**Background**
Fire crews, search teams and building inspectors need a small foldable quadcopter with a thermal camera. One person carries it in a bag, opens it on site and flies it.

**Goals**
- Fly for 30 minutes on one charge. Mean power in flight is 68 W, on which the users' chargers are planned.
- Keep the thermal picture steady while the aircraft rolls or yaws by up to 25° either way. The camera looks from 25° above the horizon to straight down.
- Measure the distance to obstacles by laser, in every direction level with the aircraft and above it.
- Unfold, fold and change the energy store by hand, without tools.

**Constraints**
- Volume: 20,000 aircraft a year.
- Take-off mass: 620 g at most. There is no payload beyond the camera.
- Folded size without rotor blades: 200 x 110 x 140 mm at most, standing on its feet.
- Thrust: at least twice the weight, for gusts and quick stops.
- Thermal core, chosen by the customer: body 21 x 21 mm, 24 mm long with its lens, 20 g, 5 V, 1.3 W.
- Pictures go to a microSD card (15 x 11 x 1 mm) that can be changed from outside.
- Used outdoors in dry weather, from 0 to 40 °C.
- The energy store must pass the UN 38.3 transport tests.
- The maker is an ordinary drone and electronics firm. It has moulding, machining, sheet-metal work, composite lay-up, printing, board assembly and test. Its suppliers cover castings, forgings, extrusions, sintered parts, springs, motors, cells and optics.

**Design reasoning**

**What half an hour in the air asks**

At 560 g each rotor carries 0.56 x 9.81 / 4 = 1.37 N in hover, and 2.75 N at twice the weight. Thirty minutes at 68 W takes 34 Wh. Three lithium polymer cells of 3.8 V and 3 Ah hold 34.2 Wh and weigh 168 g.

Large, slow rotors save the most power. With 156 mm rotors the ideal hover power is about 7.4 W each, or 30 W in all. The electronics take about 9 W, so the other 59 W allow an efficiency of 50%. Rotors of 120 mm would fold more easily but need about 59 x 156/120 + 9 = 86 W, which empties the pack in 24 minutes.

A quarter more cell would add 42 g. The rotors' power grows with mass to the power 1.5, so the total would rise to about 75 W. That breaks the power limit, and with a fifth of the charge kept back it still flies only 27 minutes. The 34.2 Wh pack falls short too, as reported below. Before release the aircraft needs that quarter more cell in a larger bay, and rotors of about 156 x (620/560)^1.5 = 182 mm to hold 68 W at the full 620 g. With a fifth of the charge kept back that only just gives 30 minutes, so flight time must be tested, and motors, hinges, arms, folded size and mass worked out again.

**Four long arms beside a narrow body**

The front rotors stand 234 mm apart and the rear ones 214 mm. Front and rear centres are 161 mm apart on each side, which leaves 5 mm between the discs in plan.

The arms are 92 and 89.5 mm long, but their hinges are only 61 mm apart, so folded arms must overlap. Side by side on one level, one pair would have to lie an arm's width, about 12 mm, farther out on each side. That makes about 124 mm, which is over the limit. I put them on two levels instead: the front hinges at 51 mm above the ground, the rear ones at 23 mm. The rear arms fold forward first, then the front arms fold back above them. Folded width over the cups is 99.5 mm.

The battery lies in the middle and slides in from the tail. A pack fitted from below would need a large opening in the belly, where the height sensor, flow camera and processor cooling belong. The camera hangs under the nose and the laser head stands on the back, so neither blocks the other.

**A hinge that locks without a latch**

Each arm turns on a 2.95 mm steel pin. A 46 N spring inside the arm's eye presses a ridged follower into a grooved cam. At either end of the swing the ridge stops 6 to 11° short of its groove's middle, so the spring keeps pulling the arm against its stop. On 45° flanks, 46 N x 3.6 mm gives 0.17 N m, and friction brings it to about 0.2 N m. The motor's peak torque is 0.045 N m.

The same spring seats the eye on a 12 mm nylon shim. Full thrust tilts the arm about the shim's far edge with 2.75 N x 98 mm = 0.27 N m. A whole eye would resist with 46 N x 6 mm = 0.28 N m, but the opening for the wires takes away part of the edge it leans on, so the real figure is lower. In hover the eye stays flat; at full thrust it may rock within the pin's clearance. At 620 g thrust gives 0.30 N m, and more on longer arms, so a stronger spring or a wider eye and shim must be worked out, then tested.

The front pins stand in the main shell, and the top cover keys their cams. Each rear pin stands in a bracket screwed to the shell, so the belly cover can come off without freeing an arm.

**Arms and shells**

The arms are injection moulded in PA6-GF30, as hollow beams closed from below by a cover that also forms the leg. Carbon tubes would be stiff, but each would need a separate eye and motor cup bonded on, 80,000 times a year. Beside the eye, where the wire opening cuts one wall, thrust gives about 230 N mm over at least 40 mm³, or 6 MPa at most; this nylon breaks at about 100 MPa even when moist.

Shell, top cover, belly cover and tray are moulded in PC-ABS with 1.2 mm walls and drafted faces. Feet are TPU. The laser head's pedestal, yoke and ball are ASA, which stands sunlight. Followers and cams are metal injection moulded in 420 stainless steel and hardened.

**Rotors and their motors**

I estimate 8,400 rpm and 0.015 N m in hover. Thrust and torque both rise with speed squared, so double thrust needs 0.03 N m at about 11,900 rpm. The motor is rated at 0.03 N m, with 0.045 N m peak, at 12,000 rpm.

Stators, magnet rings, shafts and bearings are bought. The aluminium base and bell are turned, because bearing seats and magnet fits must run true. Thrust pulls the shaft's clip against the lower bearing, and that against a shoulder in the base. The moulded blades swing freely on shoulder screws.

**Holding the picture still**

Three hollow direct-drive motors of 14 mm turn the camera about yaw, roll and pitch. Each gives 5 mN m continuously. A camera of about 30 g that is 1 mm off balance asks 0.3 mN m, so balance matters more than motor size.

The camera therefore hangs 4 mm to the left of the roll axis. The core's 20 g x 4 mm = 80 g mm roughly offsets the pitch motor's 5.2 g x 12.75 mm = 66 g mm; housing and link make up the rest. The plate above rests on four silicone dampers. The lens stays bare, since a normal clear cover would block thermal radiation.

**A laser that looks all round**

A yoke pans and a ball tilts inside it, each by a geared 15 mN m stepper. The pan's 26:14 gears raise that to 28 mN m before losses, so I rate the pan at 16 mN m. A head of 20 g that is 3 mm off balance asks only 0.6 mN m in tilt.

Endless rotation would need slip rings for ten wires. I limit the pan instead. One fixed stop would take its own width out of the turn, so a pin drags a loose ring that can swing 21° each way before it stops. This gives about 183° either way.

**Current, heat and wires**

Hover draws 68 / 11.4 = 6 A, and the throttle is held back at 31 A. The pack has a 40 A fuse, a protection board and a 35 A blade connector. The pack's case is flame-retardant PC-ABS. Ramped rails carry its nose so that the connector carries no load, and two sprung hooks hold it.

The power board sits above the pack, on the tray. The 1.8 W video processor presses on an aluminium spreader through a 1 mm pad squeezed to 0.8 mm, over slots in the belly. The compass sits low in a front leg, away from the pack's current.

Motor wires run through the arms and pass beside the hinge pins with slack. Gimbal leads are threaded through the hollow motors before they get their plugs. The laser head's leads run through its axle into a loose loop.

**Building and repairing it**

The tray goes into the shell first, then the finished arms, power board and satellite module. The gimbal is built onto its damped plate. The flight board and spreader go in from below. The laser head is built onto the top cover. Every lead, its own included, is plugged in or soldered before that cover closes; the belly cover and blades come last. Covers and boards are screwed and arms are pinned, so they can be replaced, though an arm's motor and lamp wires must be unsoldered from the power board. The pack is welded shut and is replaced whole.

**Check against the brief**

- Flight time, 30 minutes: missed in use. 34.2 Wh / 68 W gives 30 minutes only to an empty pack; with a sensible reserve, 20 to 24.
- Mean power, 68 W: not shown. The shafts take 4 x 13.2 = 53 W in hover, so motors and controllers would have to be 90% efficient, more than such small ones usually reach. Better ones, or still larger rotors, must be worked out before release.
- Mass, 620 g at most: not shown. The parts budget gives 560 g, but the larger cells alone make it 602 g; bay, arms and rotors must be added.
- Folded size without blades: met as drawn, 175 x 99.5 x 127 mm of the 200 x 110 x 140 allowed, with camera and laser level, and at most 131 mm high wherever the laser is left pointing. The rear blades splay outward when folded and reach about 165 mm across, so a tight bag needs them removed.
- Thrust of twice the weight: to be tested, once the hinge seat is mended. It is there only in bursts: in the set pause after each, only enough to hover is assured, so a gust or quick stop may then find too little. This stays open: the pack's board needs lower losses or better cooling, or the buyer must be asked whether bursts will do.
- Steady picture: range met, 30° each way in roll and yaw for the 25° asked, and from 30° up to 30° past straight down. Steadiness is to be tested.
- Laser all round: met, a full turn with tilt from 30° below the horizon to beyond straight up.
- Folding and pack change without tools: met with the blades left on; taking them off needs a hexagon key.
- Thermal core and microSD card: the core's fit is met, 21 mm in 21.7 mm of room. The 11 x 1 mm card passes its 12.4 x 3.3 mm slot, but its socket, which must let a finger reach the card, isn't in the model yet.
- 0 to 40 °C in dry weather: to be tested. The pack's board loses an estimated 2.6 W at full thrust and bears that only in bursts; longer ones could overheat the pack in the air. The flight controller must therefore cut each burst off after a set time and keep a set pause before the next, but always leave enough thrust to hover. That limit isn't in the model yet, and both times must still be found by test at 40 °C before release.
- UN 38.3: to be tested.
- 20,000 a year: not shown. Moulded, turned and stamped parts suit it, but assembly time and cost must still be worked out.

The model still has the 34.2 Wh pack in its smaller bay and the 156 mm rotors.

design.py (build123d, millimetres) builds the pieces and their assembly, and ends with product, the parts list, where each made piece names the folder of its shop programs. Part 1 of 4:

FILE: design.py
"""Folding quadcopter with a thermal camera on a three-axis gimbal and a two-axis laser head. x: right, y: nose, z: up."""
import functools
import math

from build123d import *


WALL, DRAFT, GAP = 1.2, 1, 0.2
CORNER_R, ROOT_R = 0.6, 0.5  # inside corners between walls, and roots of ribs and bosses
SHUT_OFF, GATE_ROOM = 3, 0.6  # lean of an open window's edges, at which the mould's halves shut on each other, and room for a gate's stub
BOSS_D, PILOT_D, CLEAR_D, HEAD_ROOM_D, HEAD_H = 3.8, 1.3, 2, 3.6, 1.4  # for 1.7 mm thread-forming screws

# Body. Outlines are corners (x, y, radius) of the right half.
COVER_PLAN = [(23.2, -80.5, 2.5), (28.4, -14, 400), (29.4, 12, 6), (39.8, 45, 70), (32.8, 92, 26), (0, 95, 110)]
CROWN_ROWS = [  # y, half width between the creases, height of the crease, height of the middle, fall of the side band
    (-84, 21, 59.8, 61.5, 0.35), (-61, 22.6, 64.7, 66.4, 0.6), (-38, 24.2, 67.7, 69.8, 0.8), (-15, 25.7, 69.7, 72.2, 0.85), (8, 26.7, 70.9, 73.5, 0.7),
    (31, 27.2, 71.3, 74, 0.4), (54, 27.5, 71.1, 73.8, 0.33), (77, 27.6, 69.9, 72.2, 0.32), (100, 27.6, 67.2, 68.4, 0.3)]
RIM_Z, RIM_BEND_Y, RIM_RADIUS, SKIRT_Y = 66, 10, 510, -78.3
HULL_PLAN = [(21.8, -80, 2.5), (27, -14, 400), (28.9, 36, 200), (28.3, 57.5, 5), (0, 38, 28.5)]
HULL_DRAFT, SEAM_Z, TAIL_Y, EAVE_Y, EAVE_Z = 0.75, 22.5, -58, -76, 58
NOSE_PLAN = [(34, 26.5, 0), *COVER_PLAN[3:]]
NOSE_Z, NOSE_INSET, NOSE_DRAFT = 57, 1.5, 18
FLOOR_Z, TRAY_Z = 24.6, 55.9
BELLY_Z, BELLY_SLOPE, BELLY_RADIUS = 13.2, 1.2, 4.4
FRONT_SHOULDER = [(27, 20.2, 0), (46.3, 23.8, 5), (45.4, 42.7, 5), (27, 48.5, 0)]
FRONT_CAP = [(29.4, 20.6, 1), (46.3, 23.8, 5), (45.4, 42.7, 5), (29.4, 47.7, 1)]
REAR_SHOULDER = [(24, -41.3, 0), (41.8, -36.8, 5), (41.8, -17, 5), (24, -13, 0)]
FRONT_LIP_Z, FRONT_CAP_Z, REAR_LIP_Z, REAR_HOOD_Z, LIP, SHOULDER_BEVEL = 46.2, 67, 19, 39.2, 2, 1.6
GUSSET_PLAN = [(27.4, 10, 0), (30.98, 18, 0), (30.98, 19.6, 0), (27.4, 19.6, 0)]
STOP_POCKET = [(29.6, 39.6, 0.8), (36.4, 43.5, 0.8), (29.6, 45.4, 0.8)]  # cores out the stop of the open front arm
RIB_YS, RIB_X = (8, 27), 20.6  # cross ribs that carry the tray
RAIL_X, RAIL_W, RAIL_H, RAIL_PLAY, RAIL_START_Y, RAIL_LEAD = 14.4, 1, 6, 0.1, -48, 6  # lengthwise rails that follow the pack's taper
TRAY_SCREWS, TRAY_POST_DS = [(22, -38), (23.4, -3), (23.4, 34)], (4.4, 5, 5)
COVER_TABS = [(23, -48, 60.6), (26.3, 2, 64)]  # outer face, place and tip of the tabs that centre the cover in the shell
COVER_RIBS = [(-12, 68), (-68, 61.4)]  # place and lower edge of the ribs that stiffen the cover
COVER_NOSE_SCREWS, COVER_TAIL_SCREWS = [(28.2, 68)], [(16.5, -53)]
BELLY_SCREWS = [(15.5, -47.5), (19.5, 40)]
VENT_Y, VENT_PITCH, VENT_COUNT, VENT_WIDTH = -54, 3, 6, 1.4
BELLY_VENT_YS = (0, 7, 14, 21)

# Both pairs of arms fold about upright pins until they lie along the body
# Arms: hinge (x, y, z), heading, length to the rotor, underside and top at the cup, rim of the cup, folding angle, leg (inner and outer face at the cup, middle of the foot),
# heading of the first blade, and the angles of both when they are laid back
FRONT = dict(hinge=(37.5, 33.5, 51), heading=30.5, length=92, under=-1.5, top=7.2, rim=14, fold=-120.5, leg=(-0.5, 12.2, 3.5), blades=131.5, stowed=(86, -94))
REAR = dict(hinge=(35, -27.5, 23), heading=-36.3, length=89.5, under=-5.5, top=5.2, rim=6, fold=124.8, leg=(1.8, 12.2, 5.8), blades=41, stowed=(112, -58))
EYE_R, EYE_H, ARM_HALF, ARM_LEVEL, ARM_COVER_X = 6.5, 11, 5.8, 16, 9
CUP_D, CUP_POCKET_D, CUP_DEPTH = 24, 20.8, 3.7
ARM_SCREW_X, CUP_SCREW_R, CUP_SCREW_ANGLE, LAMP_BACK, LAMP_HALF = 26, 8.6, 62, 26, 4.6
STOP_RIB = [(3, -0.4), (8.8, -0.4), (8.8, -5.9), (7.6, -5.9), (7.6, -1.6), (3, -1.6)]  # backs the wall where the open arm meets its stop
LEG_HALF, FOOT_L, FOOT_W, FOOT_H, FOOT_PLUG = 4.8, 6.8, 6.6, 5, 3
LEG_BLEND = [(-0.2, 0.95), (1.4, 0.3), (3.6, -0.1)]  # where the leg flares into the cup: depth under it, and spread
# Hinge
PIN_D, PIN_BORE, PIN_THREAD, PIN_PITCH, SHIM, SHIM_D = 2.95, 3.05, 2.5, 0.45, 0.5, 12
SPRING_D, SPRING_WIRE, SPRING_SEAT_Z, SPRING_BORE, EYE_CORE_D, EYE_RELIEF_H = 6, 1, 1.6, 6.4, 8.4, 5.4
FOLLOWER_D, FOLLOWER_FLATS, FOLLOWER_H, NOSE_R, NOSE_D, CAM_LAND_D, KEY_PLAY = 8.2, 7, 2.2, 1, 7.2, 4.4, 0.1
CAM_D, CAM_FLATS, CAM_H, CAM_GROOVE, CAM_SPREAD, CAM_LEAD = 9, 7.6, 3.3, 1.4, 139, 8  # the greased cam holds the arm against either stop with about 0.2 N m
CAM_Z = EYE_H + GAP
HINGE_PIN = dict(d=PIN_D, length=SHIM + LIP + CAM_Z, head_d=4.8, head_h=1.5, thread=PIN_THREAD, pitch=PIN_PITCH, thread_l=3.2, socket=2, socket_depth=1.1, edge=0.3)
FOLLOWER_Z = CAM_Z + CAM_GROOVE - NOSE_R * math.sqrt(2) - NOSE_D / 2 * math.sin(math.radians(CAM_LEAD)) - FOLLOWER_H
SPRING_L = FOLLOWER_Z - SPRING_SEAT_Z
BRACKET_PLAN = [(20.1, -29.1, 1), (26.2, -29.1, 1), (27.3, -15.4, 1), (40.3, -18.3, 3.5), (40.3, -35.6, 3.5), (26.4, -39.1, 1.5), (20.1, -34, 1.5)]
BRACKET_SCREWS, BRACKET_HOLE, BRACKET_Z = [(22.1, -31.8), (27.4, -36.7)], 1.8, SEAM_Z - LIP

# Motors: z = 0 at the rim of the cup
BELL_D, BELL_TOP, BELL_SEAM, BELL_UNDER, BELL_CHAMFER, BELL_HUB_D = 23.5, 8.8, 6.5, 5.7, 1.4, 3
WINDOW_R, WINDOW_W, WINDOW_ARC = 7.2, 3.8, 90
SPIGOT_Z, SPIGOT_BORE, SPIGOT_EDGE = 4.9, 20, 0.15  # the skirt on which the magnet ring is pressed
YOKE_BORE, YOKE_Z, MAGNET_BORE, POLES, SLOTS = 22.1, 0.4, 19.5, 14, 12
STATOR_D, STATOR_BORE, STATOR_Z, STATOR_H, COIL = 19, 7, 0.5, 4, 0.8
TOOTH_W, YOKE_T, MAGNET_GAP = 1.6, 1, 1.4  # a stator tooth, the steel behind the magnets, and the space between two magnets
BASE_D, BASE_FLANGE, BASE_TOP, BASE_SHOULDER_D, BASE_BORE = 20.6, 3, 5.3, 8.4, 4
MOTOR_SCREW_R, MOTOR_THREAD, MOTOR_PITCH, BASE_HOLE_R, BASE_HOLE_D = 6.5, 2, 0.4, 7.2, 4.2
SHAFT_D, BEARING_D, BEARING_W, INNER_RING_D = 2, 5, 2.5, 3  # MR52ZZ bearings
STEM_D, BEARING_SEAT_D, SPIGOT_D, EDGE = STATOR_BORE - 0.04, BEARING_D - 0.01, YOKE_BORE + 0.04, 0.3  # a glued fit, an N7 seat, a press fit, and a lead-in
# Blades: z = 0 under the hub
PIVOT_R, HUB_D, HUB_H, HUB_BORE, BLADE_PLAY, BLADE_Z = 7, 6.6, 5.6, 3.6, 0.15, 3.1
TRAILING_EDGE, TAIL_TAPER, TAIL_THICK = 0.3, 0.8, 0.85  # the tail stays thick enough to fill until it tapers to its edge
AEROFOIL = [(0, 0), (0.012, 0.33), (0.05, 0.63), (0.15, 0.91), (0.3, 1)]  # the nose: share of the chord, share of the thickness
BLADE_SCREW = dict(d=3.45, length=4.2, head_d=4.5, head_h=1.4, thread=MOTOR_THREAD, pitch=MOTOR_PITCH, thread_l=3, socket=1.5, socket_depth=1, edge=0.25)
BLADE_ROWS = [  # from the pivot, half chord, pitch angle, thickness, camber
    (1, 2.3, 14, 2.3, 0), (8, 3.6, 21, 1.9, 0.1), (16, 5, 23, 1.7, 0.4), (24, 6.5, 20, 1.5, 0.6), (32, 7.5, 17, 1.4, 0.7), (40, 7.8, 14.5, 1.3, 0.7),
    (48, 7.2, 12.5, 1.2, 0.6), (56, 6, 11, 1.2, 0.5), (64, 4.3, 10, 1.05, 0.3), (71, 2.4, 9, 0.9, 0.1)]
BLADE_SWING = 147.3

# Turret
TURRET_Y, BALL_Z, BALL_R, BALL_FLAT = 31, 109, 17.7, 14.9
SNOUT_HALF_W, SNOUT_HALF_H, SNOUT_Y = 10.2, 7.5, 20.5
BALL_SCREW_Z, BALL_SEAT = -12.5, 1.4
PEDESTAL_Z, PEDESTAL_TOP = 72.6, 86
PEDESTAL_PLAN = [(0, -22.6, 28), (16, -15.5, 2.8), (14.5, 17.5, 4), (0, 21, 40)]
PEDESTAL_ROWS = [(0, 1, 1), (0.4, 0.96, 0.94), (0.76, 0.84, 0.79), (1, 0.66, 0.56)]  # share of the height, of the width, of the length
YOKE_PROFILE = [(9.5, -22.7, 4), (20, -11.5, 15), (20, 10, 0)]
YOKE_BASE_D, YOKE_BASE_H, YOKE_HALF, CHEEK_D, CHEEK_X, YOKE_EDGE = 20, 4.4, 6.5, 19, 17.4, 1.2
AXLE_D, AXLE_FLATS, TRUNNION_D, TRUNNION_X, BUSH_Z = 6.8, 5.6, 6, 12.8, 81
BUSH_BORE, BUSH_D, BUSH_L, BUSH_FLANGE_D, BUSH_FLANGE, BUSH_TOP = 7.04, 8, 5, 12, 0.5, 86.25  # flanged plain bearing 7 x 8 x 5
AXLE_GROOVE_D, AXLE_CLIP_D, AXLE_CLIP_T = 4, 9, 0.7  # DIN 6799 4
# A pin on the pan gear drags a loose ring by its tab until that meets a rib of the pedestal: a stop just beyond a whole turn
RING_D, RING_T, RING_TAB_R, RING_TAB_W, RING_SWING, GEAR_PIN_R, GEAR_PIN_D = 8.9, 1.2, 8.6, 2, 21, 5.25, 1.2
YOKE_CHANNEL = [(0, -35), (0, -20.6), (8.8, -20.6), (17.4, -10.6), (17.4, 0), (12, 0)]
MODULE, GEAR_TEETH, PINION_TEETH, GEAR_H, GEAR_Z = 0.5, 26, 14, 2.8, 76.8
PINION_Y = -MODULE * (GEAR_TEETH + PINION_TEETH) / 2
STEPPER_D, STEPPER_L, STEPPER_EARS, STEPPER_FLANGE, STEPPER_SHAFT, STEPPER_FLATS, STEPPER_Z = 10, 12.5, 7.8, 0.6, 3, 2, GEAR_Z - 0.6
PEDESTAL_SCREWS = [(9, 12), (11.4, -2.5)]
LASER_SIZE, WINDOW_T = (17, 10, 11.6), 1

# Gimbal
CAMERA_Y, CAMERA_Z, CAMERA_HALF = 79, 30, 13.5
GIMBAL_MOTOR_D, GIMBAL_MOTOR_H, GIMBAL_STATOR_H, GIMBAL_BORE, GIMBAL_SCREW_R, GIMBAL_TAP = 14, 6.5, 2.6, 2.6, 4.4, 3.4
YAW_REACH, YAW_DROP, ROLL_REACH, ROLL_DROP, LINK_T, LINK_RIM, LINK_HALF = 20, 26, 16, 22, 1.6, 1.6, 7.6
YAW_Y, YAW_Z = CAMERA_Y - ROLL_DROP - GIMBAL_MOTOR_H + YAW_REACH, CAMERA_Z + YAW_DROP
CAMERA_X = ROLL_REACH - GIMBAL_MOTOR_H - CAMERA_HALF  # the camera hangs to the left of the roll axis, and so balances the pitch motor
GIMBAL_SWING, PITCH_RANGE = 30, (-120, 30)
STOP_R, LUG_D, LUG_H, FINGER_D, FINGER_H, STOP_PAST = 9, 2.4, 4.8, 2, 3.6, 17  # beside each stator a lug, on each rotor's side two fingers that meet it just outside the range
PLATE_Z, PLATE_T = YAW_Z + GIMBAL_MOTOR_H, LINK_T
DAMPERS, DAMPER_D, DAMPER_NECK = [(24.5, 58), (22, 78)], 5.6, 3
GIMBAL_OPENING = [(19.5, 45.5, 3), (19.5, 66, 6), (14, 82.5, 5)]
CORE_SIDE, CORE_BACK, CORE_FRONT, LENS_D, LENS_Y, CORE_SCREWS = 21, -9, 6, 14, 15, [(3.5, 8.2), (-5, -8)]
CAMERA_PROFILE = [(-14.2, -12.3, 4), (10, -12.3, 4), (10, 12.3, 4), (-14.2, 12.3, 4)]

# Battery
PACK_Z, CASE_HALF_W, CASE_HALF_H, CASE_WALL, CASE_FRONT_Y, CASE_DRAFT, CASE_NOSE = 40.85, 19.45, 14.85, 1, 32.5, 0.5, 0.8
CELL_SIZE, CELL_BACK_Y, STRIP_T = (35, 79, 7.9), -51, 0.35  # 2.4 mm over the stack's middle stay free for swelling
HEAD_PROFILE = [(23, 16.6, 6), (23.4, 57.7, 1.6)]
HEAD_Y, HEAD_SEAM_Y, TAIL_APEX, TAIL_RADIUS = -58.2, -59.4, (-77.9, 50), 150
BUTTON_Z, BUTTON_W, BUTTON_H, LED_Z, LED_PITCH, LED_SIDE, GUIDE_HALF = 46.2, 11.6, 5, 36.2, 5.9, 1.8, 11
LATCH_Z, LATCH_H, LATCH_BACK_Y, LATCH_GRIP_Y, LATCH_GRIP_X, LATCH_X = 43, 16, -71, -65.8, 25.9, 18.7
HOOK_W, HOOK_X, HOOK_Y, HOOK_TRAVEL, CATCH_X, LATCH_SPRING_D, LATCH_SPRING_X = 7, 21.7, -56.2, 1.7, 20.2, 3.2, 24.4
KNUCKLE_X, KNUCKLE_Y, KNUCKLE_D, LATCH_SWING, LATCH_RIB_X, EAR_X, EAR_H = 19.5, -72.2, 2.2, 6.3, 17.5, 21.2, 1.4  # each latch rocks on a knuckle in the cap
LATCH_RIB_T, LATCH_RIB_HALF, LATCH_WEB, LATCH_WEB_R = 1.1, 11.4, 1, 0.8  # the rib that seats a latch's spring and stops the latch; a web ties each of its edges to the cap's side
LATCH_SPRING_WIRE, LATCH_SPRING_L = 0.45, LATCH_SPRING_X - LATCH_RIB_X
PLUG_Z, PLUG_W, PLUG_H, PLUG_FLANGE, PLUG_L, PLUG_PLAY = 50.6, 20, 5, 0.8, 5.5, 0.3
SOCKET_Y, SOCKET_DEPTH, SOCKET_LEAD, SOCKET_FOOT_Y = CASE_FRONT_Y + 1.5, 5.9, 0.9, 28

# Boards: corners (x0, y0, x1, y1), underside (for the flight board, which hangs from the floor, its upper face), screws
BOARD_T, BOARD_HOLE, BOARD_R = 1, 2, 1.5
POWER_BOARD, POWER_Z, POWER_SCREWS = (-21, -25, 21, 37), 59.7, [(17.8, -21.8), (17.8, 33.8)]
FLIGHT_BOARD, FLIGHT_Z, FLIGHT_SCREWS = (-19.5, -42, 19.5, 34), 22.2, [(16.3, -38.8), (16.3, 30.8)]
GIMBAL_BOARD, GIMBAL_BOARD_Z, GIMBAL_BOARD_SCREWS = (-22, 45, 22, 68), 66, [(16, 59)]
CAMERA_BOARD, CAMERA_BOARD_Y, CAMERA_BOARD_SCREWS, CAMERA_SOCKET = (-9, -7.8, 9, 7.8), CORE_BACK - 0.6, [(6, -4.8)], (6.2, 2.6)
PACK_BOARD, PACK_BOARD_Y, PACK_SCREWS = (-15, 19.6, 15, 55.8), -71.4, [(11.8, 22.6)]
PACK_RESTS = [(11.8, 53.4)]  # the board's upper corners lie between these posts of the cap and two blades of the case
SATELLITE_Y, SATELLITE_Z, SATELLITE_SCREWS, GROMMET_LIP, GROMMET_NECK, SLEEVE_D = -38, 60.6, [(13.5, -45), (13.5, -31)], 0.7, 3.8, 2.5
SPREADER_Z, SPREADER_T, SPREADER_SCREWS = 18.2, 0.8, [(21.9, 3), (21.9, 19)]
SPREADER_PLAN = [(-24.4, -1, 2), (24.4, -1, 2), (24.4, 23, 2), (-24.4, 23, 2)]
SPREADER_SLOTS, SPREADER_SLOT_L, SPREADER_SLOT_W, COAX_WINDOW_D = [(7.8, 11), (11, 11)], 14, 1.6, 5.6
PHASE_X, PHASE_YS, PHASE_PITCH, LAMP_X, LAMP_YS, LAMP_PITCH = 14.2, (7.5, -6), 4.2, 19.2, (17, -15.5), 1.8  # wire pads of the power board, front and rear
PAN_SOCKET, TILT_SOCKET, LASER_SOCKET, LINK_X, SOCKET_PIN_Y = (13.5, 24), (-7, 33.6), (-13.5, 24), 7, 29.4
SATELLITE_SOCKET_Y, COMPASS_SOCKET_Y, COAX_AT, COAX_Z, LOOP_Y, SHAFT_Y = -26, 6.6, (16.5, 13), FLIGHT_Z - BOARD_T - 1.7, -2, 41
GIMBAL_SOCKET_XS = (15.9, 5.3, -5.3, -15.9)  # for the yaw, roll and pitch motor, and the camera
TAB_X, TAB_ZS, MAIN_LEAD_AT, THERMISTOR_PAD = 12, (27.4, 33, 39), (5.5, 52), (-12.6, 45.6)  # wire pads of the pack's board
CHIP_AT, CHIP_SIDE, CHIP_H, SONAR_Y, FLOW_Y, CARD_Y = (0, 11), 12, 1.4, -34, -21, -7.4
PAD_T = 1  # the heat spreader squeezes the thermal pad by a fifth
CARD_TAB_X, CARD_TAB_HALF = -24.6, 8.1


def tan(degrees):
    return math.tan(math.radians(degrees))


def polar(r, degrees):
    return r * math.cos(math.radians(degrees)), r * math.sin(math.radians(degrees))


def pairs(places):
    """Places on the right, with their twins on the left."""
    return [(side * x, *rest) for x, *rest in places for side in ((1, -1) if x else (1,))]


def whole(half):
    """The corners of a symmetric outline, from those of its right half."""
    return [*half, *((-x, y, r) for x, y, r in reversed(half) if x)]


def box(x0, y0, x1, y1, r=0):
    return [(x0, y0, r), (x1, y0, r), (x1, y1, r), (x0, y1, r)]


def blunt(corners, r):
    """The same corners, none with a smaller radius than r."""
    return [(x, y, max(own, r)) for x, y, own in corners]


def outline(corners, inset=0):
    """A face through rounded corners, drawn in by inset."""
    points = [Vector(x, y) for x, y, _ in corners]
    hand = math.copysign(1, sum(a.cross(b).Z for a, b in zip(points, points[1:] + points[:1])))
    ends = []
    for k, point in enumerate(points):
        a, b = (point - points[k - 1]).normalized(), (points[(k + 1) % len(points)] - point).normalized()
        turn = math.atan2(a.cross(b).Z, a.dot(b))
        point += Vector(0, 0, hand).cross(a + b) * (inset / (1 + a.dot(b)))
        radius = corners[k][2] and max(corners[k][2] - inset * hand * math.copysign(1, turn), 0.2)
        reach = radius * math.tan(abs(turn) / 2)
        ends.append((point - a * reach, a, point + b * reach))
    edges = []
    for (start, way, end), following in zip(ends, ends[1:] + ends[:1]):
        if (end - start).length > 1e-6:
            edges.append(Edge.make_tangent_arc(start, way, end))
        if (following[0] - end).length > 1e-6:
            edges.append(Edge.make_line(end, following[0]))
    return Face(Wire(edges))


def feature(solids, mode, twin):
    """Adds solids to the piece being built, or takes them from it; twin repeats them on the left."""
    solids = solids + [s.mirror(Plane.YZ) for s in solids] * twin
    if mode != Mode.PRIVATE:
        add(solids, mode=mode)
    return solids[0] if len(solids) == 1 else solids


def edges_at(shape, z, on=Plane.XY):
    """The edges of a shape that lie flat at that height over a plane."""
    return shape.edges().filter_by(lambda e: all(abs((e @ s - on.origin).dot(on.z_dir) - z) < 0.01 for s in (0, 0.4, 1)))


def edges_round(shape, way):
    """The edges round all those faces of a shape that look that way."""
    edges = [edge for face in shape.faces() if face.normal_at().dot(Vector(way)) > 0.3 for edge in face.edges()]
    return [edge for edge in edges if edges.count(edge) == 1]


def prism(corners, z0, z1, draft=DRAFT, inset=0, on=Plane.XY, mode=Mode.ADD, twin=False, radius=0):
    """An extrusion of an outline from z0 to z1 that narrows on its way by the draft; radius rounds its end."""
    ends = [on * (Pos(0, 0, z) * outline(corners, inset + abs(z - z0) * tan(draft))) for z in (z0, z1)]
    solid = Solid.make_loft([f.outer_wire() for f in ends], ruled=True)
    return feature([solid.fillet(radius, edges_at(solid, z1, on)) if radius else solid], mode, twin)


def posts(places, z0, z1, d, draft=DRAFT, on=Plane.XY, mode=Mode.ADD, twin=False, radius=0):
    """Round bosses or holes, d across at z0, that narrow toward z1 by the draft; radius rounds their ends."""
    way, height = math.copysign(1, z1 - z0), abs(z1 - z0)
    post = Solid.make_cone(d / 2, d / 2 - height * tan(draft), height) if draft else Solid.make_cylinder(d / 2, height)
    post = post.fillet(radius, edges_at(post, height)) if radius else post
    return feature([on * (Plane((x, y, z0), (1, 0, 0), (0, 0, way)) * post) for x, y in places], mode, twin)


def bosses(places, face, tip, d, draft=DRAFT, on=Plane.XY, twin=False):
    """Drafted bosses with rounded roots that stand on a flat face, d across at their tips."""
    way, height = math.copysign(1, tip - face), abs(tip - face)
    foot = d / 2 + height * tan(draft)
    boss = (Solid.make_cone(foot, d / 2, height) + Solid.make_cylinder(foot + ROOT_R + 0.05, 0.3, Plane.XY.offset(-0.3))).solid()
    boss = boss.fillet(ROOT_R, edges_at(boss, 0).sort_by(SortBy.LENGTH)[:1])
    return feature([on * (Plane((x, y, face), (1, 0, 0), (0, 0, way)) * boss) for x, y in places], Mode.ADD, twin)


def double_d(d, flats, z0, z1, draft=0, on=Plane.XY, mode=Mode.ADD, twin=False):
    """A round with two flats, which lie along x."""
    solid = posts([(0, 0)], z0, z1, d, draft, on, Mode.PRIVATE) & prism(box(-d, -flats / 2, d, flats / 2), z0, z1, draft, 0, on, Mode.PRIVATE)
    return feature(list(solid.solids()), mode, twin)


def turned(profile, on=Plane.XY, mode=Mode.ADD):
    """A revolve of (radius, z) corners about z."""
    face = Face(Wire.make_polygon([(r, 0, z) for r, z in profile]))
    return feature([on * Solid.revolve(face, 360, Axis.Z)], mode, False)


CUT, KEEP, APART = Mode.SUBTRACT, Mode.INTERSECT, Mode.PRIVATE
SIDE = Plane.YZ  # outlines in y, z; extruded along x
ALONG = Plane.XZ  # outlines in x, z; extruded along -y
CENTRE = [(0, 0)]


def hinge_plane(arm, turn=0):
    """The frame of a right arm: at the underside of its eye, x along the arm."""
    return Plane(arm["hinge"], (*polar(1, arm["heading"] + turn), 0), (0, 0, 1))


def fold_side(arm):
    return math.copysign(1, arm["fold"])


def cam_turn(arm):
    return fold_side(arm) * (CAM_SPREAD / 2 - CAM_LEAD)


# ---- Body

@functools.cache
def crown(drop=0):
    """All that lies under the arched back."""
    sections = []
    for y, half, crease, middle, fall in CROWN_ROWS:
        band, crease, middle = 14, crease - drop, middle - drop
        right = [Vector(half, y, crease), Vector(half + band, y, crease - band * fall), Vector(half + band, y, 40)]
        chain = right + [Vector(-p.X, y, p.Z) for p in reversed(right)]
        arch = Edge.make_three_point_arc(chain[-1], Vector(0, y, middle), chain[0])
        sections.append(Wire([*(Edge.make_line(a, b) for a, b in zip(chain, chain[1:])), arch]))
    return Solid.make_loft(sections)


def below_rim(lift=0):
    """All that lies under the seam of the top cover, which is level at the nose and falls toward the tail."""
    tail = -130
    fall = RIM_RADIUS - math.sqrt(RIM_RADIUS ** 2 - (RIM_BEND_Y - tail) ** 2)
    bend, end = Vector(-80, RIM_BEND_Y, RIM_Z + lift), Vector(-80, tail, RIM_Z + lift - fall)
    chain = [end, Vector(-80, tail, -20), Vector(-80, 140, -20), Vector(-80, 140, RIM_Z + lift), bend]
    edges = [*(Edge.make_line(a, b) for a, b in zip(chain, chain[1:])), Edge.make_tangent_arc(bend, (0, -1, 0), end)]
    return Solid.extrude(Face(Wire(edges)), (160, 0, 0))


def hull_inset(z):
    return (RIM_Z - z) * tan(HULL_DRAFT)


def hull(z0, z1, inset=0, mode=Mode.ADD):
    return prism(whole(HULL_PLAN), z0, z1, -HULL_DRAFT, inset + hull_inset(z0), mode=mode)


def nose(z0, inset=0, mode=Mode.ADD):
    return prism(whole(NOSE_PLAN), z0, RIM_Z + 1, -NOSE_DRAFT, NOSE_INSET + inset + (RIM_Z - z0) * tan(NOSE_DRAFT), mode=mode)


def nose_room():
    with BuildPart() as room:
        nose(NOSE_Z + WALL, 1.3)
        prism(box(-50, 49, 50, 100), NOSE_Z, RIM_Z + 2, -DRAFT, mode=KEEP)
        fillet(room.edges() - edges_at(room, RIM_Z + 1) - room.edges().filter_by(lambda e: e.center().Y > 50 and (e % 0.5).Z), CORNER_R)
    return room.part


def clevis(arm, stop):
    """The room in which an arm swings, in the arm's frame; its edge is the stop of the open arm."""
    back = -fold_side(arm)
    return [(x, back * y, 0) for x, y in [(-22, stop + 0.3), (3, stop + 0.3), (4, stop), (24, stop), (24, -30), (-22, -30)]]


def cam_socket(arm, roof, plan):
    """The keyed seat of a hinge cam, hanging from the roof of a shoulder with that plan."""
    roof, on = roof - arm["hinge"][2], hinge_plane(arm, cam_turn(arm))
    with BuildPart() as socket:
        bosses(CENTRE, roof, CAM_Z, CAM_D + 2.2, on=on)
        prism(plan, SEAM_Z, RIM_Z + 2, 0, WALL + GAP, mode=KEEP)
    feature([socket.solid()], Mode.ADD, True)
    with BuildPart() as seat:
        double_d(CAM_D + KEY_PLAY, CAM_FLATS + KEY_PLAY, CAM_Z - 0.1, roof, 0.6, on)
        fillet(seat.faces().sort_by(Axis.Z)[-1].edges(), roof - CAM_Z - CAM_H - 0.05)
    feature([seat.solid()], CUT, True)


def make_top_cover():
    cap_z, roof, gate_y = FRONT["hinge"][2] + CAM_Z, FRONT_CAP_Z - WALL, TURRET_Y + outline(whole(PEDESTAL_PLAN)).bounding_box().max.Y
    seat = [(x, y + TURRET_Y, r) for x, y, r in whole(PEDESTAL_PLAN)]
    with BuildPart() as room:
        prism(whole(COVER_PLAN), 50, 80, 0, WALL)
        prism(box(-30, -90, 30, SKIRT_Y + WALL), 40, 90, 0, mode=CUT)
        prism(box(-30, -90, 30, SKIRT_Y), 50, 80, 0.5)
        add(crown(1.3), mode=KEEP)
        fillet([e for e in edges_round(room, (0, 0, 1)) if e.center().Y > SKIRT_Y + GAP], CORNER_R)
        for y, z in COVER_RIBS:
            prism(box(-20.5, y - 0.55, 20.5, y + 0.55, 0.4), z, 76, -DRAFT, mode=CUT)
            fillet(room.edges(Select.LAST).filter_by(lambda e: abs(e.center().Y - y) < 1 and min((e @ 0).Z, (e @ 1).Z) > z + 0.1), ROOT_R)
        prism(seat, PEDESTAL_Z - WALL, 76, -20, -WALL, mode=CUT)
    with BuildPart() as inside:
        posts(pairs(COVER_NOSE_SCREWS), NOSE_Z + WALL, 76, BOSS_D, -DRAFT)
        posts(pairs(COVER_TAIL_SCREWS), TRAY_Z + 3, 76, BOSS_D, -DRAFT)
        prism(FRONT_CAP, RIM_Z, 76, -DRAFT, twin=True)
        for x, y, z in COVER_TABS:
            prism(box(x - 2, y - WALL / 2, x, y + WALL / 2), z, 76, -DRAFT, twin=True)
        add(crown(0.6), mode=KEEP)
        prism(whole(COVER_PLAN), 50, 80, 0, WALL / 2, mode=KEEP)
    with BuildPart() as cover:
        prism(whole(COVER_PLAN), 50, 80, 0)
        add(crown(), mode=KEEP)
        add(room.part, mode=CUT)
        add(below_rim(), mode=CUT)
        add(inside.part)
        prism(FRONT_CAP, RIM_Z, cap_z, twin=True)
        prism(FRONT_CAP, RIM_Z, FRONT_CAP_Z, 35, twin=True)
        prism(blunt(FRONT_CAP, 2.2), cap_z - 1, roof, DRAFT, WALL + 0.1, mode=CUT, twin=True, radius=CORNER_R)
        cam_socket(FRONT, roof, FRONT_CAP)
        prism(seat, PEDESTAL_Z, 76, 0, -0.15, mode=CUT)
        prism(box(-2, gate_y - 2, 2, gate_y + GATE_ROOM, 0.6), 75, PEDESTAL_Z - GATE_ROOM, mode=CUT, radius=0.3)  # for the stub of the pedestal's gate
        prism(box(-5.6, TURRET_Y + PINION_Y - 5.4, 5.6, TURRET_Y + 4, 4.5), 70, 76, 0, mode=CUT)  # for the pan motor and the turret's lead
        posts([(x, y + TURRET_Y) for x, y in pairs(PEDESTAL_SCREWS)], 70, 76, CLEAR_D, 0, mode=CUT)
        posts(pairs(COVER_NOSE_SCREWS), NOSE_Z + WALL, NOSE_Z + 8.5, PILOT_D, 0, mode=CUT)
        posts(pairs(COVER_TAIL_SCREWS), TRAY_Z + 3, TRAY_Z + 9, PILOT_D, 0, mode=CUT)
    return cover.part


REAR_WIRE_NOTCH, FRONT_WIRE_NOTCH = box(22, -28, 28.4, -11.5), box(26, 19.8, 30, 36)
FLOOR_WINDOWS = [box(-13, -40, 13, -14, 3), box(-13, -6, 13, 20, 3), box(-15, 35, 15, 42.2, 2), box(20.5, -27.7, 24.5, -11.5, 0.5), box(-24.5, -27.7, -20.5, -11.5, 0.5),
                 box(21, 9.4, 25, 15.5, 1), box(-25, 9.4, -21, 15.5, 1)]


def rear_wire_notch(mode=APART):
    return prism(REAR_WIRE_NOTCH, SEAM_Z - 1, REAR["hinge"][2] + 7.3, SHUT_OFF, -0.1, mode=mode, twin=True)


def bay(half, y):
    """Half the width or height of the bay between its rails, which narrows as the pack's case does."""
    return half + RAIL_PLAY - (y - HEAD_Y) * tan(CASE_DRAFT)


def bay_rails(way, face):
    """Two ramped rails on the floor (-1) or under the tray (1); they carry the pack's nose, and leave its connector unloaded."""
    ramp, end = RAIL_START_Y + RAIL_LEAD, CASE_FRONT_Y - 1
    side = [(RAIL_START_Y, face + way * 0.3), (RAIL_START_Y, face), *((y, PACK_Z + way * bay(CASE_HALF_H, y)) for y in (ramp, end)), (end, face + way * 0.3)]
    prism([(y, z, 0) for y, z in side], RAIL_X, RAIL_X + RAIL_W, 0, on=SIDE, twin=True)


def mouth_y(z):
    """The drafted face round the mouth of the bay."""
    return TAIL_Y + 0.4 * (EAVE_Z - z) / (EAVE_Z - SEAM_Z + 1)


def window_y(z):
    """The leaning edge of the bay's mouth, on its floor and on the latches' catches."""
    return TAIL_Y + (EAVE_Z - z) * tan(SHUT_OFF)


def mouth_lead_in():
    plan = whole([(CATCH_X + 0.9, -2, 0), (CATCH_X - 0.2, 0, 0)])
    ends = [Pos(0, window_y(z), z) * outline([(x + math.copysign((z - FLOOR_Z) * tan(0.5), x), y, r) for x, y, r in plan]) for z in (FLOOR_Z - 0.1, EAVE_Z)]
    return Solid.make_loft([end.outer_wire() for end in ends], ruled=True)


def hull_room():
    """The room over the floor, between the guide rails, the cross ribs and the catches behind which the latches hook."""
    floor_top, ramp, end = FLOOR_Z + WALL, TAIL_Y + 1 + RAIL_LEAD, CASE_FRONT_Y - 1
    guide = [(bay(CASE_HALF_W, y) + out, y, r) for y, out, r in ((ramp, 0, 10), (end, 0, 0), (end, RAIL_W, 0), (ramp, RAIL_W, 10))]
    with BuildPart() as room:
        hull(floor_top, RIM_Z + 2, WALL)
        for y in RIB_YS:
            prism(box(bay(CASE_HALF_W, y) + RAIL_W / 2, y - 0.65, 30, y + 0.65), floor_top - 0.5, TRAY_Z, 0.5, mode=CUT, twin=True)
        prism([(CATCH_X - 0.1, TAIL_Y + 1, 0), *guide, (CATCH_X + 0.7, TAIL_Y + 1, 0)], floor_top - 0.5, floor_top + RAIL_H, 0.5, mode=CUT, twin=True)
        prism(box(CATCH_X - 0.15, TAIL_Y - 1, 30, HOOK_Y - 0.15), floor_top - 0.5, TRAY_Z, 0.5, mode=CUT, twin=True)
        corners = [(RIB_X + 1, HOOK_Y), *((bay(CASE_HALF_W, y) + 0.8 * RAIL_W, y) for y in RIB_YS)]
        upright = room.edges().filter_by(lambda e: abs((e % 0.5).Z) > 0.99 and any(abs(e.center().Y - y) < 1 and abs(e.center().X) > x for x, y in corners))
        fillet(edges_at(room, floor_top) + upright, ROOT_R)
        for y in RIB_YS:
            prism(box(-RIB_X, y - 2, RIB_X, y + 2), floor_top + RAIL_H, TRAY_Z + 1, -0.5)
    return room.part


def make_main_shell():
    front_z, rear_z = FRONT["hinge"][2], REAR["hinge"][2]
    floor_top, roof = FLOOR_Z + WALL, REAR_HOOD_Z - WALL
    with BuildPart() as front:
        prism(FRONT_SHOULDER, front_z + EYE_H, FRONT_LIP_Z)
        chamfer(front.faces().sort_by(Axis.Z)[0].edges().filter_by(lambda e: e.center().X > 30), 0.6)
        prism(blunt(FRONT_SHOULDER, 2.8), FRONT_LIP_Z - 1, front_z - SHIM - LIP, DRAFT, 1.8, mode=CUT, radius=CORNER_R)
    with BuildPart() as rear_room:  # the wall across it stops the open arm
        prism(REAR_SHOULDER, SEAM_Z - 1, roof, DRAFT, 1.6)
        prism([(x, y, 0) for x, y in [(-7, -6.6), (7.3, -6.1), (5.3, -8.4), (-7, -8.4)]], SEAM_Z - rear_z - 1, roof - rear_z + 0.1, -0.5, on=hinge_plane(REAR), mode=CUT)
        cell = rear_room.solids().sort_by(Axis.Y)[0]
        fillet(edges_at(rear_room, roof) + cell.edges().filter_by(lambda e: abs((e % 0.5).Z) > 0.99), CORNER_R)
    with BuildPart() as rear:
        prism(REAR_SHOULDER, SEAM_Z, REAR_HOOD_Z)
        chamfer(rear.faces().sort_by(Axis.Z)[-1].edges().filter_by(lambda e: e.center().X > 27), SHOULDER_BEVEL)
        split(bisect_by=Plane((REAR_SHOULDER[0][0] - 1, 0, REAR_HOOD_Z), z_dir=(tan(0.6), 0, 1)), keep=Keep.BOTTOM)
        add(rear_room.part, mode=CUT)
        prism(clevis(REAR, EYE_R + 0.05), -1, CAM_Z, on=hinge_plane(REAR), mode=CUT)
        prism(box(10.5, EYE_R - 0.11, 12.9, 10), 7.5, roof - rear_z + 0.3, 0, on=hinge_plane(REAR, REAR["fold"]))  # stop of the folded arm
        x, y = BRACKET_SCREWS[1]
        posts([(x, y)], SEAM_Z, roof + 0.2, BOSS_D - 0.2, -0.5)
        prism([(x - 2.4, y + 0.6, 0), (x - 2.4, y - 3, 0), (x + 0.8, y - 2.4, 0), (x + 0.8, y, 0)], SEAM_Z, roof + 0.2, -0.5)  # ties that boss into its corner
    with BuildPart() as outside:
        feature([front.solid()], Mode.ADD, True)
        nose(NOSE_Z)
        prism(clevis(FRONT, EYE_R + 0.02), -SHIM, 20, -DRAFT, on=hinge_plane(FRONT), mode=CUT, twin=True)
        prism(FRONT_CAP, front_z + EYE_H, RIM_Z + 2, -DRAFT, -GAP, mode=CUT, twin=True)
    with BuildPart() as ribs:
        foot, y = floor_top - 0.5, TRAY_SCREWS[1][1]
        bay_rails(-1, floor_top)
        prism(box(bay(CASE_HALF_W, y) + RAIL_W / 2, y - 0.5, RIB_X + 1, y + 0.5), foot, floor_top + RAIL_H - 0.5, 0.5, twin=True)
        for (x, y), post_d in zip(TRAY_SCREWS, TRAY_POST_DS):
            bosses([(x, y)], floor_top, TRAY_Z, post_d - 2 * (TRAY_Z - foot) * tan(0.6), 0.6, twin=True)
            prism(box(x + 0.5, y - 0.9, 30, y + 0.9), foot, TRAY_Z - 1, 0.5, twin=True)
        posts(BRACKET_SCREWS[:1], foot, floor_top + 2.4, BOSS_D + 0.4, twin=True)
        hull(SEAM_Z, RIM_Z, WALL / 2, KEEP)
    with BuildPart() as shell:
        hull(SEAM_Z, RIM_Z + 1)
        add(outside.part)
        feature([rear.solid()], Mode.ADD, True)
        prism(GUSSET_PLAN, front_z - 1, RIM_Z - 0.1, -DRAFT, twin=True)
        add(hull_room(), mode=CUT)
        add(nose_room(), mode=CUT)
        prism(box(-26.4, 36, 26.4, 56), NOSE_Z + WALL, RIM_Z + 2, -DRAFT, mode=CUT)
        prism(whole(HULL_PLAN), SEAM_Z - 1, FLOOR_Z, 0, WALL + hull_inset(SEAM_Z), mode=CUT, radius=CORNER_R)
        add(ribs.part)
        cam_socket(REAR, roof, REAR_SHOULDER)
        add(below_rim(GAP), mode=KEEP)
        prism([(mouth_y(SEAM_Z - 1), SEAM_Z - 1, 0), (TAIL_Y, EAVE_Z, 0), (EAVE_Y, EAVE_Z, 0), (EAVE_Y, 70, 0), (-90, 70, 0), (-90, SEAM_Z - 1, 0)], -40, 40, 0, on=SIDE, mode=CUT)
        add(mouth_lead_in(), mode=CUT)
        # Bosses under the floor
        bosses(pairs(FLIGHT_SCREWS), FLOOR_Z, FLIGHT_Z, BOSS_D)
        bosses(pairs(SPREADER_SCREWS), FLOOR_Z, SPREADER_Z + SPREADER_T, BOSS_D)
        bosses(pairs(BELLY_SCREWS), FLOOR_Z, SEAM_Z - 4.5, BOSS_D)
        posts(BRACKET_SCREWS[:1], SEAM_Z, FLOOR_Z + 0.3, BOSS_D + 0.4, -DRAFT, twin=True)
        posts(pairs(BRACKET_SCREWS), SEAM_Z - 1, SEAM_Z + 4.8, PILOT_D, 0, mode=CUT)
        posts(pairs(BRACKET_SCREWS[1:]), SEAM_Z + 4.8, roof - 1.5, PILOT_D, 0.6, mode=CUT)
        posts(pairs(FLIGHT_SCREWS), FLIGHT_Z - 1, floor_top + 0.1, PILOT_D, 0, mode=CUT)
        posts(pairs(SPREADER_SCREWS + BELLY_SCREWS), SEAM_Z - 5, FLOOR_Z + 0.2, PILOT_D + 0.1, 0.7, mode=CUT)
        posts(pairs(TRAY_SCREWS), TRAY_Z + 1, TRAY_Z - 5.5, PILOT_D + 0.1, 0.7, mode=CUT)
        for place, post_d in zip(TRAY_SCREWS, TRAY_POST_DS):
            posts(pairs([place]), FLOOR_Z - 0.1, TRAY_Z - 7, post_d - 2.2, 0.6, mode=CUT)
        # Openings
        for window in FLOOR_WINDOWS:
            prism(window, FLOOR_Z - 0.1, floor_top + 0.1, 0, mode=CUT)
        posts(pairs(COVER_TAIL_SCREWS), FLOOR_Z - 0.1, floor_top + 0.1, 4.4, 0, mode=CUT)
        rear_wire_notch(CUT)
        prism(FRONT_WIRE_NOTCH, front_z + 1.5, RIM_Z + 2, -DRAFT, mode=CUT, twin=True)
        prism(STOP_POCKET, front_z, front_z + EYE_H + 1, -DRAFT, mode=CUT, twin=True)
        prism(whole(GIMBAL_OPENING), NOSE_Z - 0.5, NOSE_Z + 2, 0, mode=CUT)
        posts(pairs(DAMPERS), NOSE_Z - 0.5, NOSE_Z + 2, DAMPER_NECK, 0, mode=CUT)
        posts(pairs(COVER_NOSE_SCREWS), NOSE_Z - 0.5, NOSE_Z + 1.5, CLEAR_D, 0, mode=CUT)
        posts([FRONT["hinge"][:2]], FRONT_LIP_Z, front_z, PIN_BORE, 0, mode=CUT, twin=True)
    return shell.part


def belly_plane(lift=0):
    return Plane((0, 0, BELLY_Z + lift), (1, 0, 0), (0, -tan(BELLY_SLOPE), 1))


def belly_tub(inset=0, top=SEAM_Z):
    """The belly's outer shape, or a room inside it."""
    plan = [(23.5, TAIL_Y + 0.1, 5.8), *HULL_PLAN[1:3], (28.3, 57.5, 5.8), HULL_PLAN[4]]
    with BuildPart() as tub:
        prism(whole(plan), top, 8, 2, inset + hull_inset(SEAM_Z) - (top - SEAM_Z) * tan(2))
        split(bisect_by=belly_plane(inset))
        fillet(tub.faces().sort_by(Axis.Z)[0].edges(), BELLY_RADIUS - inset)
    return tub.solid()


def card_slot(mode=APART):  # for a microSD card, 11 x 1
    return prism(box(24, CARD_Y - 6.2, 30, CARD_Y + 6.2), FLIGHT_Z - 3, SEAM_Z + 1, -SHUT_OFF, mode=mode)


def bracket_pockets(mode=APART):
    return prism(BRACKET_PLAN, BRACKET_Z - GAP, SEAM_Z + 1, -DRAFT, -GAP, mode=mode, twin=True)


def make_belly_cover():
    boss_z = SEAM_Z - 4.5
    with BuildPart() as towers:
        posts(pairs(BELLY_SCREWS), boss_z, 10, 5.8, -DRAFT)
        posts([(0, SONAR_Y)], 15.5, 10, 12.6, 0)
        add(belly_tub(WALL / 2), mode=KEEP)
    with BuildPart() as belly:
        add(belly_tub())
        prism(REAR_SHOULDER, SEAM_Z, REAR_LIP_Z, 3, twin=True)
        add(belly_tub(WALL, SEAM_Z + 1), mode=CUT)
        add(towers.part)
        posts(pairs(BELLY_SCREWS), 10, boss_z - WALL, HEAD_ROOM_D + 0.25, mode=CUT)
        posts(pairs(BELLY_SCREWS), boss_z - 2, boss_z + 1, CLEAR_D, 0, mode=CUT)
        posts(pairs(COVER_TAIL_SCREWS), 10, 17, HEAD_ROOM_D, 0, mode=CUT)  # a driver reaches the top cover's screws through these
        bracket_pockets(CUT)
        for place, hole_d in ((REAR["hinge"][:2], HINGE_PIN["head_d"] + 0.5), (BRACKET_SCREWS[1], HEAD_ROOM_D)):  # the cover carries nothing, and lifts off over these heads
            posts([place], REAR_LIP_Z, SEAM_Z, hole_d, 0, mode=CUT, twin=True)
        for k in range(VENT_COUNT):
            y = VENT_Y + 3.5 + k * VENT_PITCH
            outer = 22.3 + 0.078 * (y - TAIL_Y) - 0.6
            prism(box(outer - 2.6, y, outer, y + VENT_WIDTH), 10, 17.5, 0, mode=CUT, twin=True)
        for y in BELLY_VENT_YS:
            prism(box(-16, y - 1.2, 16, y + 1.2, 1.1), 10, 17, 0, mode=CUT)
        posts([(0, SONAR_Y)], 10, 17, 10.4, 0, mode=CUT)
        posts([(0, FLOW_Y)], 10, 17, 6.4, 0, mode=CUT)
        card_slot(CUT)
    return belly.part


def make_tray():
    top = TRAY_Z + WALL
    tail = [(21.6, TAIL_Y + 0.5, 1), (21.6, -41, 0.5), (23.4, -41, 1), (23.8, -35, 1), (21.6, -35, 0.5)]
    plan = [*tail, (21.6, -6.5, 1), (25.6, -6.5, 1), (25.6, 0.5, 1), (21.6, 0.5, 1), (21.6, 30.5, 1), (26.4, 30.5, 1), (26.4, 37.5, 1)]
    with BuildPart() as tray:
        prism(whole(plan), TRAY_Z, top, 0)
        bay_rails(1, TRAY_Z)
        prism(box(18.4, COVER_TAIL_SCREWS[0][1], 19.5, -27), top, TRAY_Z + 2.9, twin=True)  # these tie the top cover's tail screws to the tray's
        posts(pairs(POWER_SCREWS), top, POWER_Z, BOSS_D + 0.2)
        posts(pairs(SATELLITE_SCREWS), top, SATELLITE_Z - GROMMET_LIP, BOSS_D + 0.4)
        posts(pairs(COVER_TAIL_SCREWS), top, TRAY_Z + 3, 6)
        posts(pairs(COVER_TAIL_SCREWS), TRAY_Z, TRAY_Z + 1.8, HEAD_ROOM_D, 0, mode=CUT)
        posts(pairs(COVER_TAIL_SCREWS + TRAY_SCREWS), TRAY_Z, TRAY_Z + 4, CLEAR_D, 0, mode=CUT)
        posts(pairs(POWER_SCREWS + SATELLITE_SCREWS), SATELLITE_Z, TRAY_Z, PILOT_D + 0.05, 0.6, mode=CUT)
        for window in (box(-13, -19, 13, -2, 3), box(-13, 3, 13, 21, 3), box(-9, -46, 9, -30, 3)):
            prism(window, TRAY_Z, top, 0, mode=CUT)
        prism(box(-PLUG_W / 2 - 2.1, SOCKET_FOOT_Y - GAP, PLUG_W / 2 + 2.1, SOCKET_Y + SOCKET_DEPTH, 0.3), TRAY_Z, top, 0, mode=CUT)
    return tray.part

# ---- Arms

def arm_plan(arm):
    end = arm["length"]
    half = [(-EYE_R, EYE_R, EYE_R), (ARM_LEVEL, EYE_R, 0), (end - 13.6, ARM_HALF, 9), (end - 6.2, 9.9, 0)]
    return [*half, *((x, -y, r) for x, y, r in reversed(half))]


def arm_under(arm, lift=0):
    """The underside of an arm from its eye to beyond its cup, as corners in x and z."""
    return [(ARM_COVER_X, lift, 0), (arm["length"] - 14, arm["under"] + lift, 0), (arm["length"] + 40, arm["under"] + lift, 0)]


def arm_under_z(arm, x):
    return arm["under"] * min((x - ARM_COVER_X) / (arm["length"] - 14 - ARM_COVER_X), 1)


def arm_top_z(arm, x):
    return EYE_H - 0.5 + (arm["top"] - EYE_H + 0.5) * (x - ARM_LEVEL + 1) / (arm["length"] - 7 - ARM_LEVEL)


def arm_below(arm, lift=0, mode=APART):
    return prism([(ARM_COVER_X, -70, 0), *arm_under(arm, lift), (arm["length"] + 40, -70, 0)], -40, 40, 0, on=ALONG, mode=mode)


def arm_above(arm, drop=0, mode=APART):
    top = [(-30, EYE_H), (ARM_LEVEL - 3, EYE_H), (ARM_LEVEL - 1, EYE_H - 0.5), (arm["length"] - 8, arm["top"]), (arm["length"] + 20, arm["top"])]
    return prism([*((x, z - drop, 0) for x, z in top), (arm["length"] + 20, 30, 0), (-30, 30, 0)], -30, 30, 0, on=ALONG, mode=mode)


def arm_beam(arm, inset=0, mode=Mode.ADD):
    return prism(arm_plan(arm), -8, EYE_H + 1, DRAFT, inset - 8 * tan(DRAFT), mode=mode)


def cup_d(arm, z):
    return CUP_D + 2 * (arm["rim"] - z) * tan(DRAFT)


def arm_screws(arm):
    """Where the cover's screws are, with the height of the face that their heads bear on."""
    places = [(ARM_SCREW_X, 0), *((arm["length"] + polar(CUP_SCREW_R, a)[0], polar(CUP_SCREW_R, a)[1]) for a in (CUP_SCREW_ANGLE, -CUP_SCREW_ANGLE))]
    return [(x, y, arm_under_z(arm, x) + HEAD_H) for x, y in places]


def motor_screws(r=MOTOR_SCREW_R, first=0):
    return [polar(r, first + 120 * k) for k in range(3)]


def eye_relief(arm):
    """Where the harness leaves the eye, on the side toward which the arm folds."""
    return [(x, fold_side(arm) * y, 0) for x, y in [(-8, -1), (8.5, -1), (8.5, 8), (-8, 8)]]


def arm_channel(arm):
    """The room inside an arm and under its cup."""
    cup, seat = [(arm["length"], 0)], arm["rim"] - CUP_DEPTH
    with BuildPart() as channel:
        arm_beam(arm, WALL + 0.1)
        arm_above(arm, WALL + 0.1, CUT)
        eaves = channel.edges().filter_by(lambda e: min((e @ 0).Z, (e @ 1).Z) > 0 and abs(e.center().Y) > 4 and 0 < e.center().X < arm["length"] - 6.5)
        fillet(eaves.filter_by(lambda e: (e @ 0 - e @ 1).X), CORNER_R)
        prism(box(-10, -10, 5.6, 10), -9, 20, -DRAFT, mode=CUT)
        posts(cup, seat - WALL, 20, CUP_POCKET_D + 2.6, -DRAFT, mode=CUT)
        posts(cup, -8, seat - WALL, cup_d(arm, -8) - 2.6, radius=CORNER_R)
        prism(eye_relief(arm), -1, EYE_RELIEF_H, SHUT_OFF, -0.15)
        posts(CENTRE, -9, EYE_H, EYE_CORE_D - 0.3, -DRAFT, mode=CUT)
    return channel.part


def make_arm(arm):
    cup, rim, seat = [(arm["length"], 0)], arm["rim"], arm["rim"] - CUP_DEPTH
    with BuildPart() as body:
        arm_beam(arm)
        arm_above(arm, 0, CUT)
        posts(cup, -8, rim, cup_d(arm, -8))
        arm_below(arm, WALL, CUT)
        prism(box(-10, -10, ARM_COVER_X, 10), -9, 0, 0, mode=CUT)
        add(arm_channel(arm), mode=CUT)
        prism([(x, fold_side(arm) * y, 0) for x, y in STOP_RIB], 0, EYE_H - 0.6, -0.6)
        for x, y, z in arm_screws(arm):
            posts([(x, y)], z + WALL, seat - 0.6 if y else arm_top_z(arm, x) - 0.7, BOSS_D + 1.3 * bool(y), -DRAFT)
            posts([(x, y)], z, z + 5.6, PILOT_D, 0, mode=CUT)
        posts(cup, rim + 1, seat, CUP_POCKET_D + 2 * (CUP_DEPTH + 1) * tan(DRAFT), mode=CUT, radius=EDGE + 0.1)
        with Locations((arm["length"], 0, seat)):
            Hole(3, 2)
            with Locations(motor_screws()):
                Hole(1.1, WALL + 0.1)
            with Locations((-BASE_HOLE_R, 0)):
                Hole(2.4, WALL + 0.1)
        double_d(FOLLOWER_D + KEY_PLAY, FOLLOWER_FLATS + KEY_PLAY, EYE_H - 3.4, EYE_H + 1, -0.6, mode=CUT)
        posts(CENTRE, SPRING_SEAT_Z, EYE_H, SPRING_BORE, -0.6, mode=CUT)
        posts(CENTRE, -1, EYE_H, PIN_BORE, 0, mode=CUT)
    return body.part


def leg_section(arm, z, inset=0):
    inner, outer, foot = (arm["length"] + x for x in arm["leg"])
    top, bottom = arm["under"] + 0.3, FOOT_H - arm["hinge"][2]
    f = (top - z) / (top - bottom)
    half = LEG_HALF + (FOOT_W / 2 - LEG_HALF) * f
    corners = box(inner + (foot - FOOT_L / 2 - inner) * f, -half, outer - 0.9 + (foot + FOOT_L / 2 - outer + 0.9) * f, half, 2)
    return (Pos(0, 0, z) * outline(corners, inset)).outer_wire()


def leg(arm, inset=0, mode=Mode.ADD, past=0):
    """The leg under a motor cup, tapering to its foot."""
    heights = (arm["under"] + 0.3 + 3 * past, FOOT_H - arm["hinge"][2] - past)
    return feature([Solid.make_loft([leg_section(arm, z, inset) for z in heights], ruled=True)], mode, False)


def lamp_plane(arm):
    """The inner face of the arm cover, at the lamp."""
    x = arm["length"] - LAMP_BACK
    return Plane((x, 0, arm_under_z(arm, x) + WALL), (1, 0, arm["under"] / (arm["length"] - 14 - ARM_COVER_X)), (-arm["under"] / (arm["length"] - 14 - ARM_COVER_X), 0, 1))


def make_arm_cover(arm):
    cup = [(arm["length"], 0)]
    with BuildPart() as pads:
        for x, y, z in arm_screws(arm):
            posts([(x, y)], z - 0.6, z + WALL, 5.6, 0)
        add(prism(arm_plan(arm), -9, 4, 0, 1.5, mode=APART) + posts(cup, -9, 4, cup_d(arm, arm["under"]) - 3, 0, mode=APART), mode=KEEP)
    with BuildPart() as cover:
        prism(arm_plan(arm), -8, 3, 0)
        posts(cup, -8, 3, cup_d(arm, arm["under"] + WALL), 0)
        arm_below(arm, WALL, KEEP)
        arm_below(arm, 0, CUT)
        prism(box(-10, -10, ARM_COVER_X + GAP, 10), -9, 4, 0, mode=CUT)
        leg(arm)
        add(Solid.make_loft([leg_section(arm, arm["under"] - drop, -out) for drop, out in LEG_BLEND]) & posts(cup, -12, 3, CUP_D, 0, mode=APART))
        add(pads.part)
        leg(arm, WALL, CUT, 1)
        for x, y, z in arm_screws(arm):
            posts([(x, y)], z, z - 2, HEAD_ROOM_D - 0.1, 0, mode=CUT)
            posts([(x, y)], z, z + 2, CLEAR_D, 0, mode=CUT)
        prism(box(-3.6, -1.1, 3.6, 1.1, 1), -2, 1, 0, on=lamp_plane(arm), mode=CUT)  # for the lamp's lens
    return cover.part


def mirrored(part):
    with BuildPart() as left:
        add(part.mirror(Plane.XZ))
    return left.part


@functools.cache
def make_front_right_arm():
    return make_arm(FRONT)


@functools.cache
def make_rear_right_arm():
    return make_arm(REAR)


@functools.cache
def make_front_leg():
    return make_arm_cover(FRONT)


@functools.cache
def make_rear_leg():
    return make_arm_cover(REAR)


def make_front_left_arm():
    return mirrored(make_front_right_arm())


def make_rear_left_arm():
    return mirrored(make_rear_right_arm())


def make_foot():
    sole = box(-FOOT_L / 2, -FOOT_W / 2, FOOT_L / 2, FOOT_W / 2, 2)
    with BuildPart() as foot:
        prism(sole, FOOT_H, 0, 5)
        fillet(foot.faces().sort_by(Axis.Z)[0].edges(), 0.7)
        prism(sole, FOOT_H, FOOT_H + FOOT_PLUG, 3, WALL + 0.03)
    return foot.part


def make_lamp_lens():
    with BuildPart() as lens:
        prism(box(-LAMP_HALF, -1.8, LAMP_HALF, 1.8, 0.6), 0, 1, 0)
        prism(box(-3.5, -1, 3.5, 1, 0.9), -WALL, 0, 0)
    return lens.part


def make_arm_lamp():
    with BuildPart() as lamp:
        prism(box(-LAMP_HALF, -1.7, LAMP_HALF, 1.7, 0.4), 1, 2.6, 0)
    return lamp.part


def make_antenna():
    with BuildPart() as antenna:
        Box(0.6, 3.4, 32, align=(Align.MIN, Align.CENTER, Align.MAX))
    return antenna.part


def make_compass():
    with BuildPart() as compass:
        Box(0.6, 3.4, 9, align=(Align.MAX, Align.CENTER, Align.MAX))
        with Locations((-0.6, 0, -6)):
            Box(0.8, 2, 2, align=(Align.MAX, Align.CENTER, Align.CENTER))
    return compass.part


def thread_relief(d, pitch):
    return d - 1.25 * pitch


def make_shoulder_screw(d, length, head_d, head_h, thread, pitch, thread_l, socket, socket_depth, edge):
    """A screw with a hexagon socket and a plain shank, whose shoulder seats on the tapped piece behind a relief."""
    r, head, neck, tip = d / 2, head_d / 2, thread_relief(thread, pitch) / 2, -length - thread_l
    with BuildPart() as screw:
        turned([(0, head_h), (head - edge, head_h), (head, head_h - edge), (head, 0), (r, 0), (r, -length), (neck, -length), (neck, -length - pitch),
                (thread / 2, -length - pitch), (thread / 2, tip + edge), (thread / 2 - edge, tip), (0, tip)])
        prism([(*polar(socket / math.sqrt(3), 60 * k), 0) for k in range(6)], head_h - socket_depth, head_h, 0, mode=CUT)
    return screw.part


def make_hinge_pin():
    return make_shoulder_screw(**HINGE_PIN)


def make_hinge_cam(bore=PIN_THREAD):
    with BuildPart() as cam:
        double_d(CAM_D, CAM_FLATS, 0, CAM_H)
        for turn in (CAM_SPREAD / 2, -CAM_SPREAD / 2):
            groove = [(-CAM_GROOVE - 1, -1, 0), (CAM_GROOVE + 1, -1, 0), (0, CAM_GROOVE, 0.3)]
            prism(groove, -CAM_D, CAM_D, 0, on=SIDE.rotated((0, 0, turn)), mode=CUT)
        posts(CENTRE, 0, CAM_H, CAM_LAND_D - 0.4, 0)
        posts(CENTRE, 0, CAM_H, bore, 0, mode=CUT)
    return cam.part


def make_cam_follower():
    with BuildPart() as follower:
        posts([(0, FOLLOWER_H)], -FOLLOWER_D, FOLLOWER_D, 2 * NOSE_R, 0, SIDE)
        posts(CENTRE, 0, FOLLOWER_H + 2, NOSE_D, 0, mode=KEEP)
        posts(CENTRE, 0, FOLLOWER_H + 2, CAM_LAND_D, 0, mode=CUT)
        double_d(FOLLOWER_D, FOLLOWER_FLATS, 0, FOLLOWER_H)
        posts(CENTRE, 0, FOLLOWER_H, PIN_BORE, 0, mode=CUT)
    return follower.part


def ring(outer, bore, z0, z1):
    with BuildPart() as tube:
        turned([(bore / 2, z0), (outer / 2, z0), (outer / 2, z1), (bore / 2, z1)])
    return tube.part


def make_hinge_spring():
    return ring(SPRING_D, SPRING_D - 2 * SPRING_WIRE, 0, SPRING_L)


def make_hinge_shim():
    return ring(SHIM_D, 3.2, 0, SHIM)


def make_hinge_bracket():
    """Holds the lower end of a rear hinge pin, and with it the arm, to the shell; the left one is the same piece turned over."""
    with BuildPart() as bracket:
        prism(BRACKET_PLAN, 0, LIP, 0)
        posts([REAR["hinge"][:2]], 0, LIP, PIN_BORE, 0, mode=CUT)
        posts(BRACKET_SCREWS, 0, LIP, BRACKET_HOLE, 0, mode=CUT)
    return bracket.part
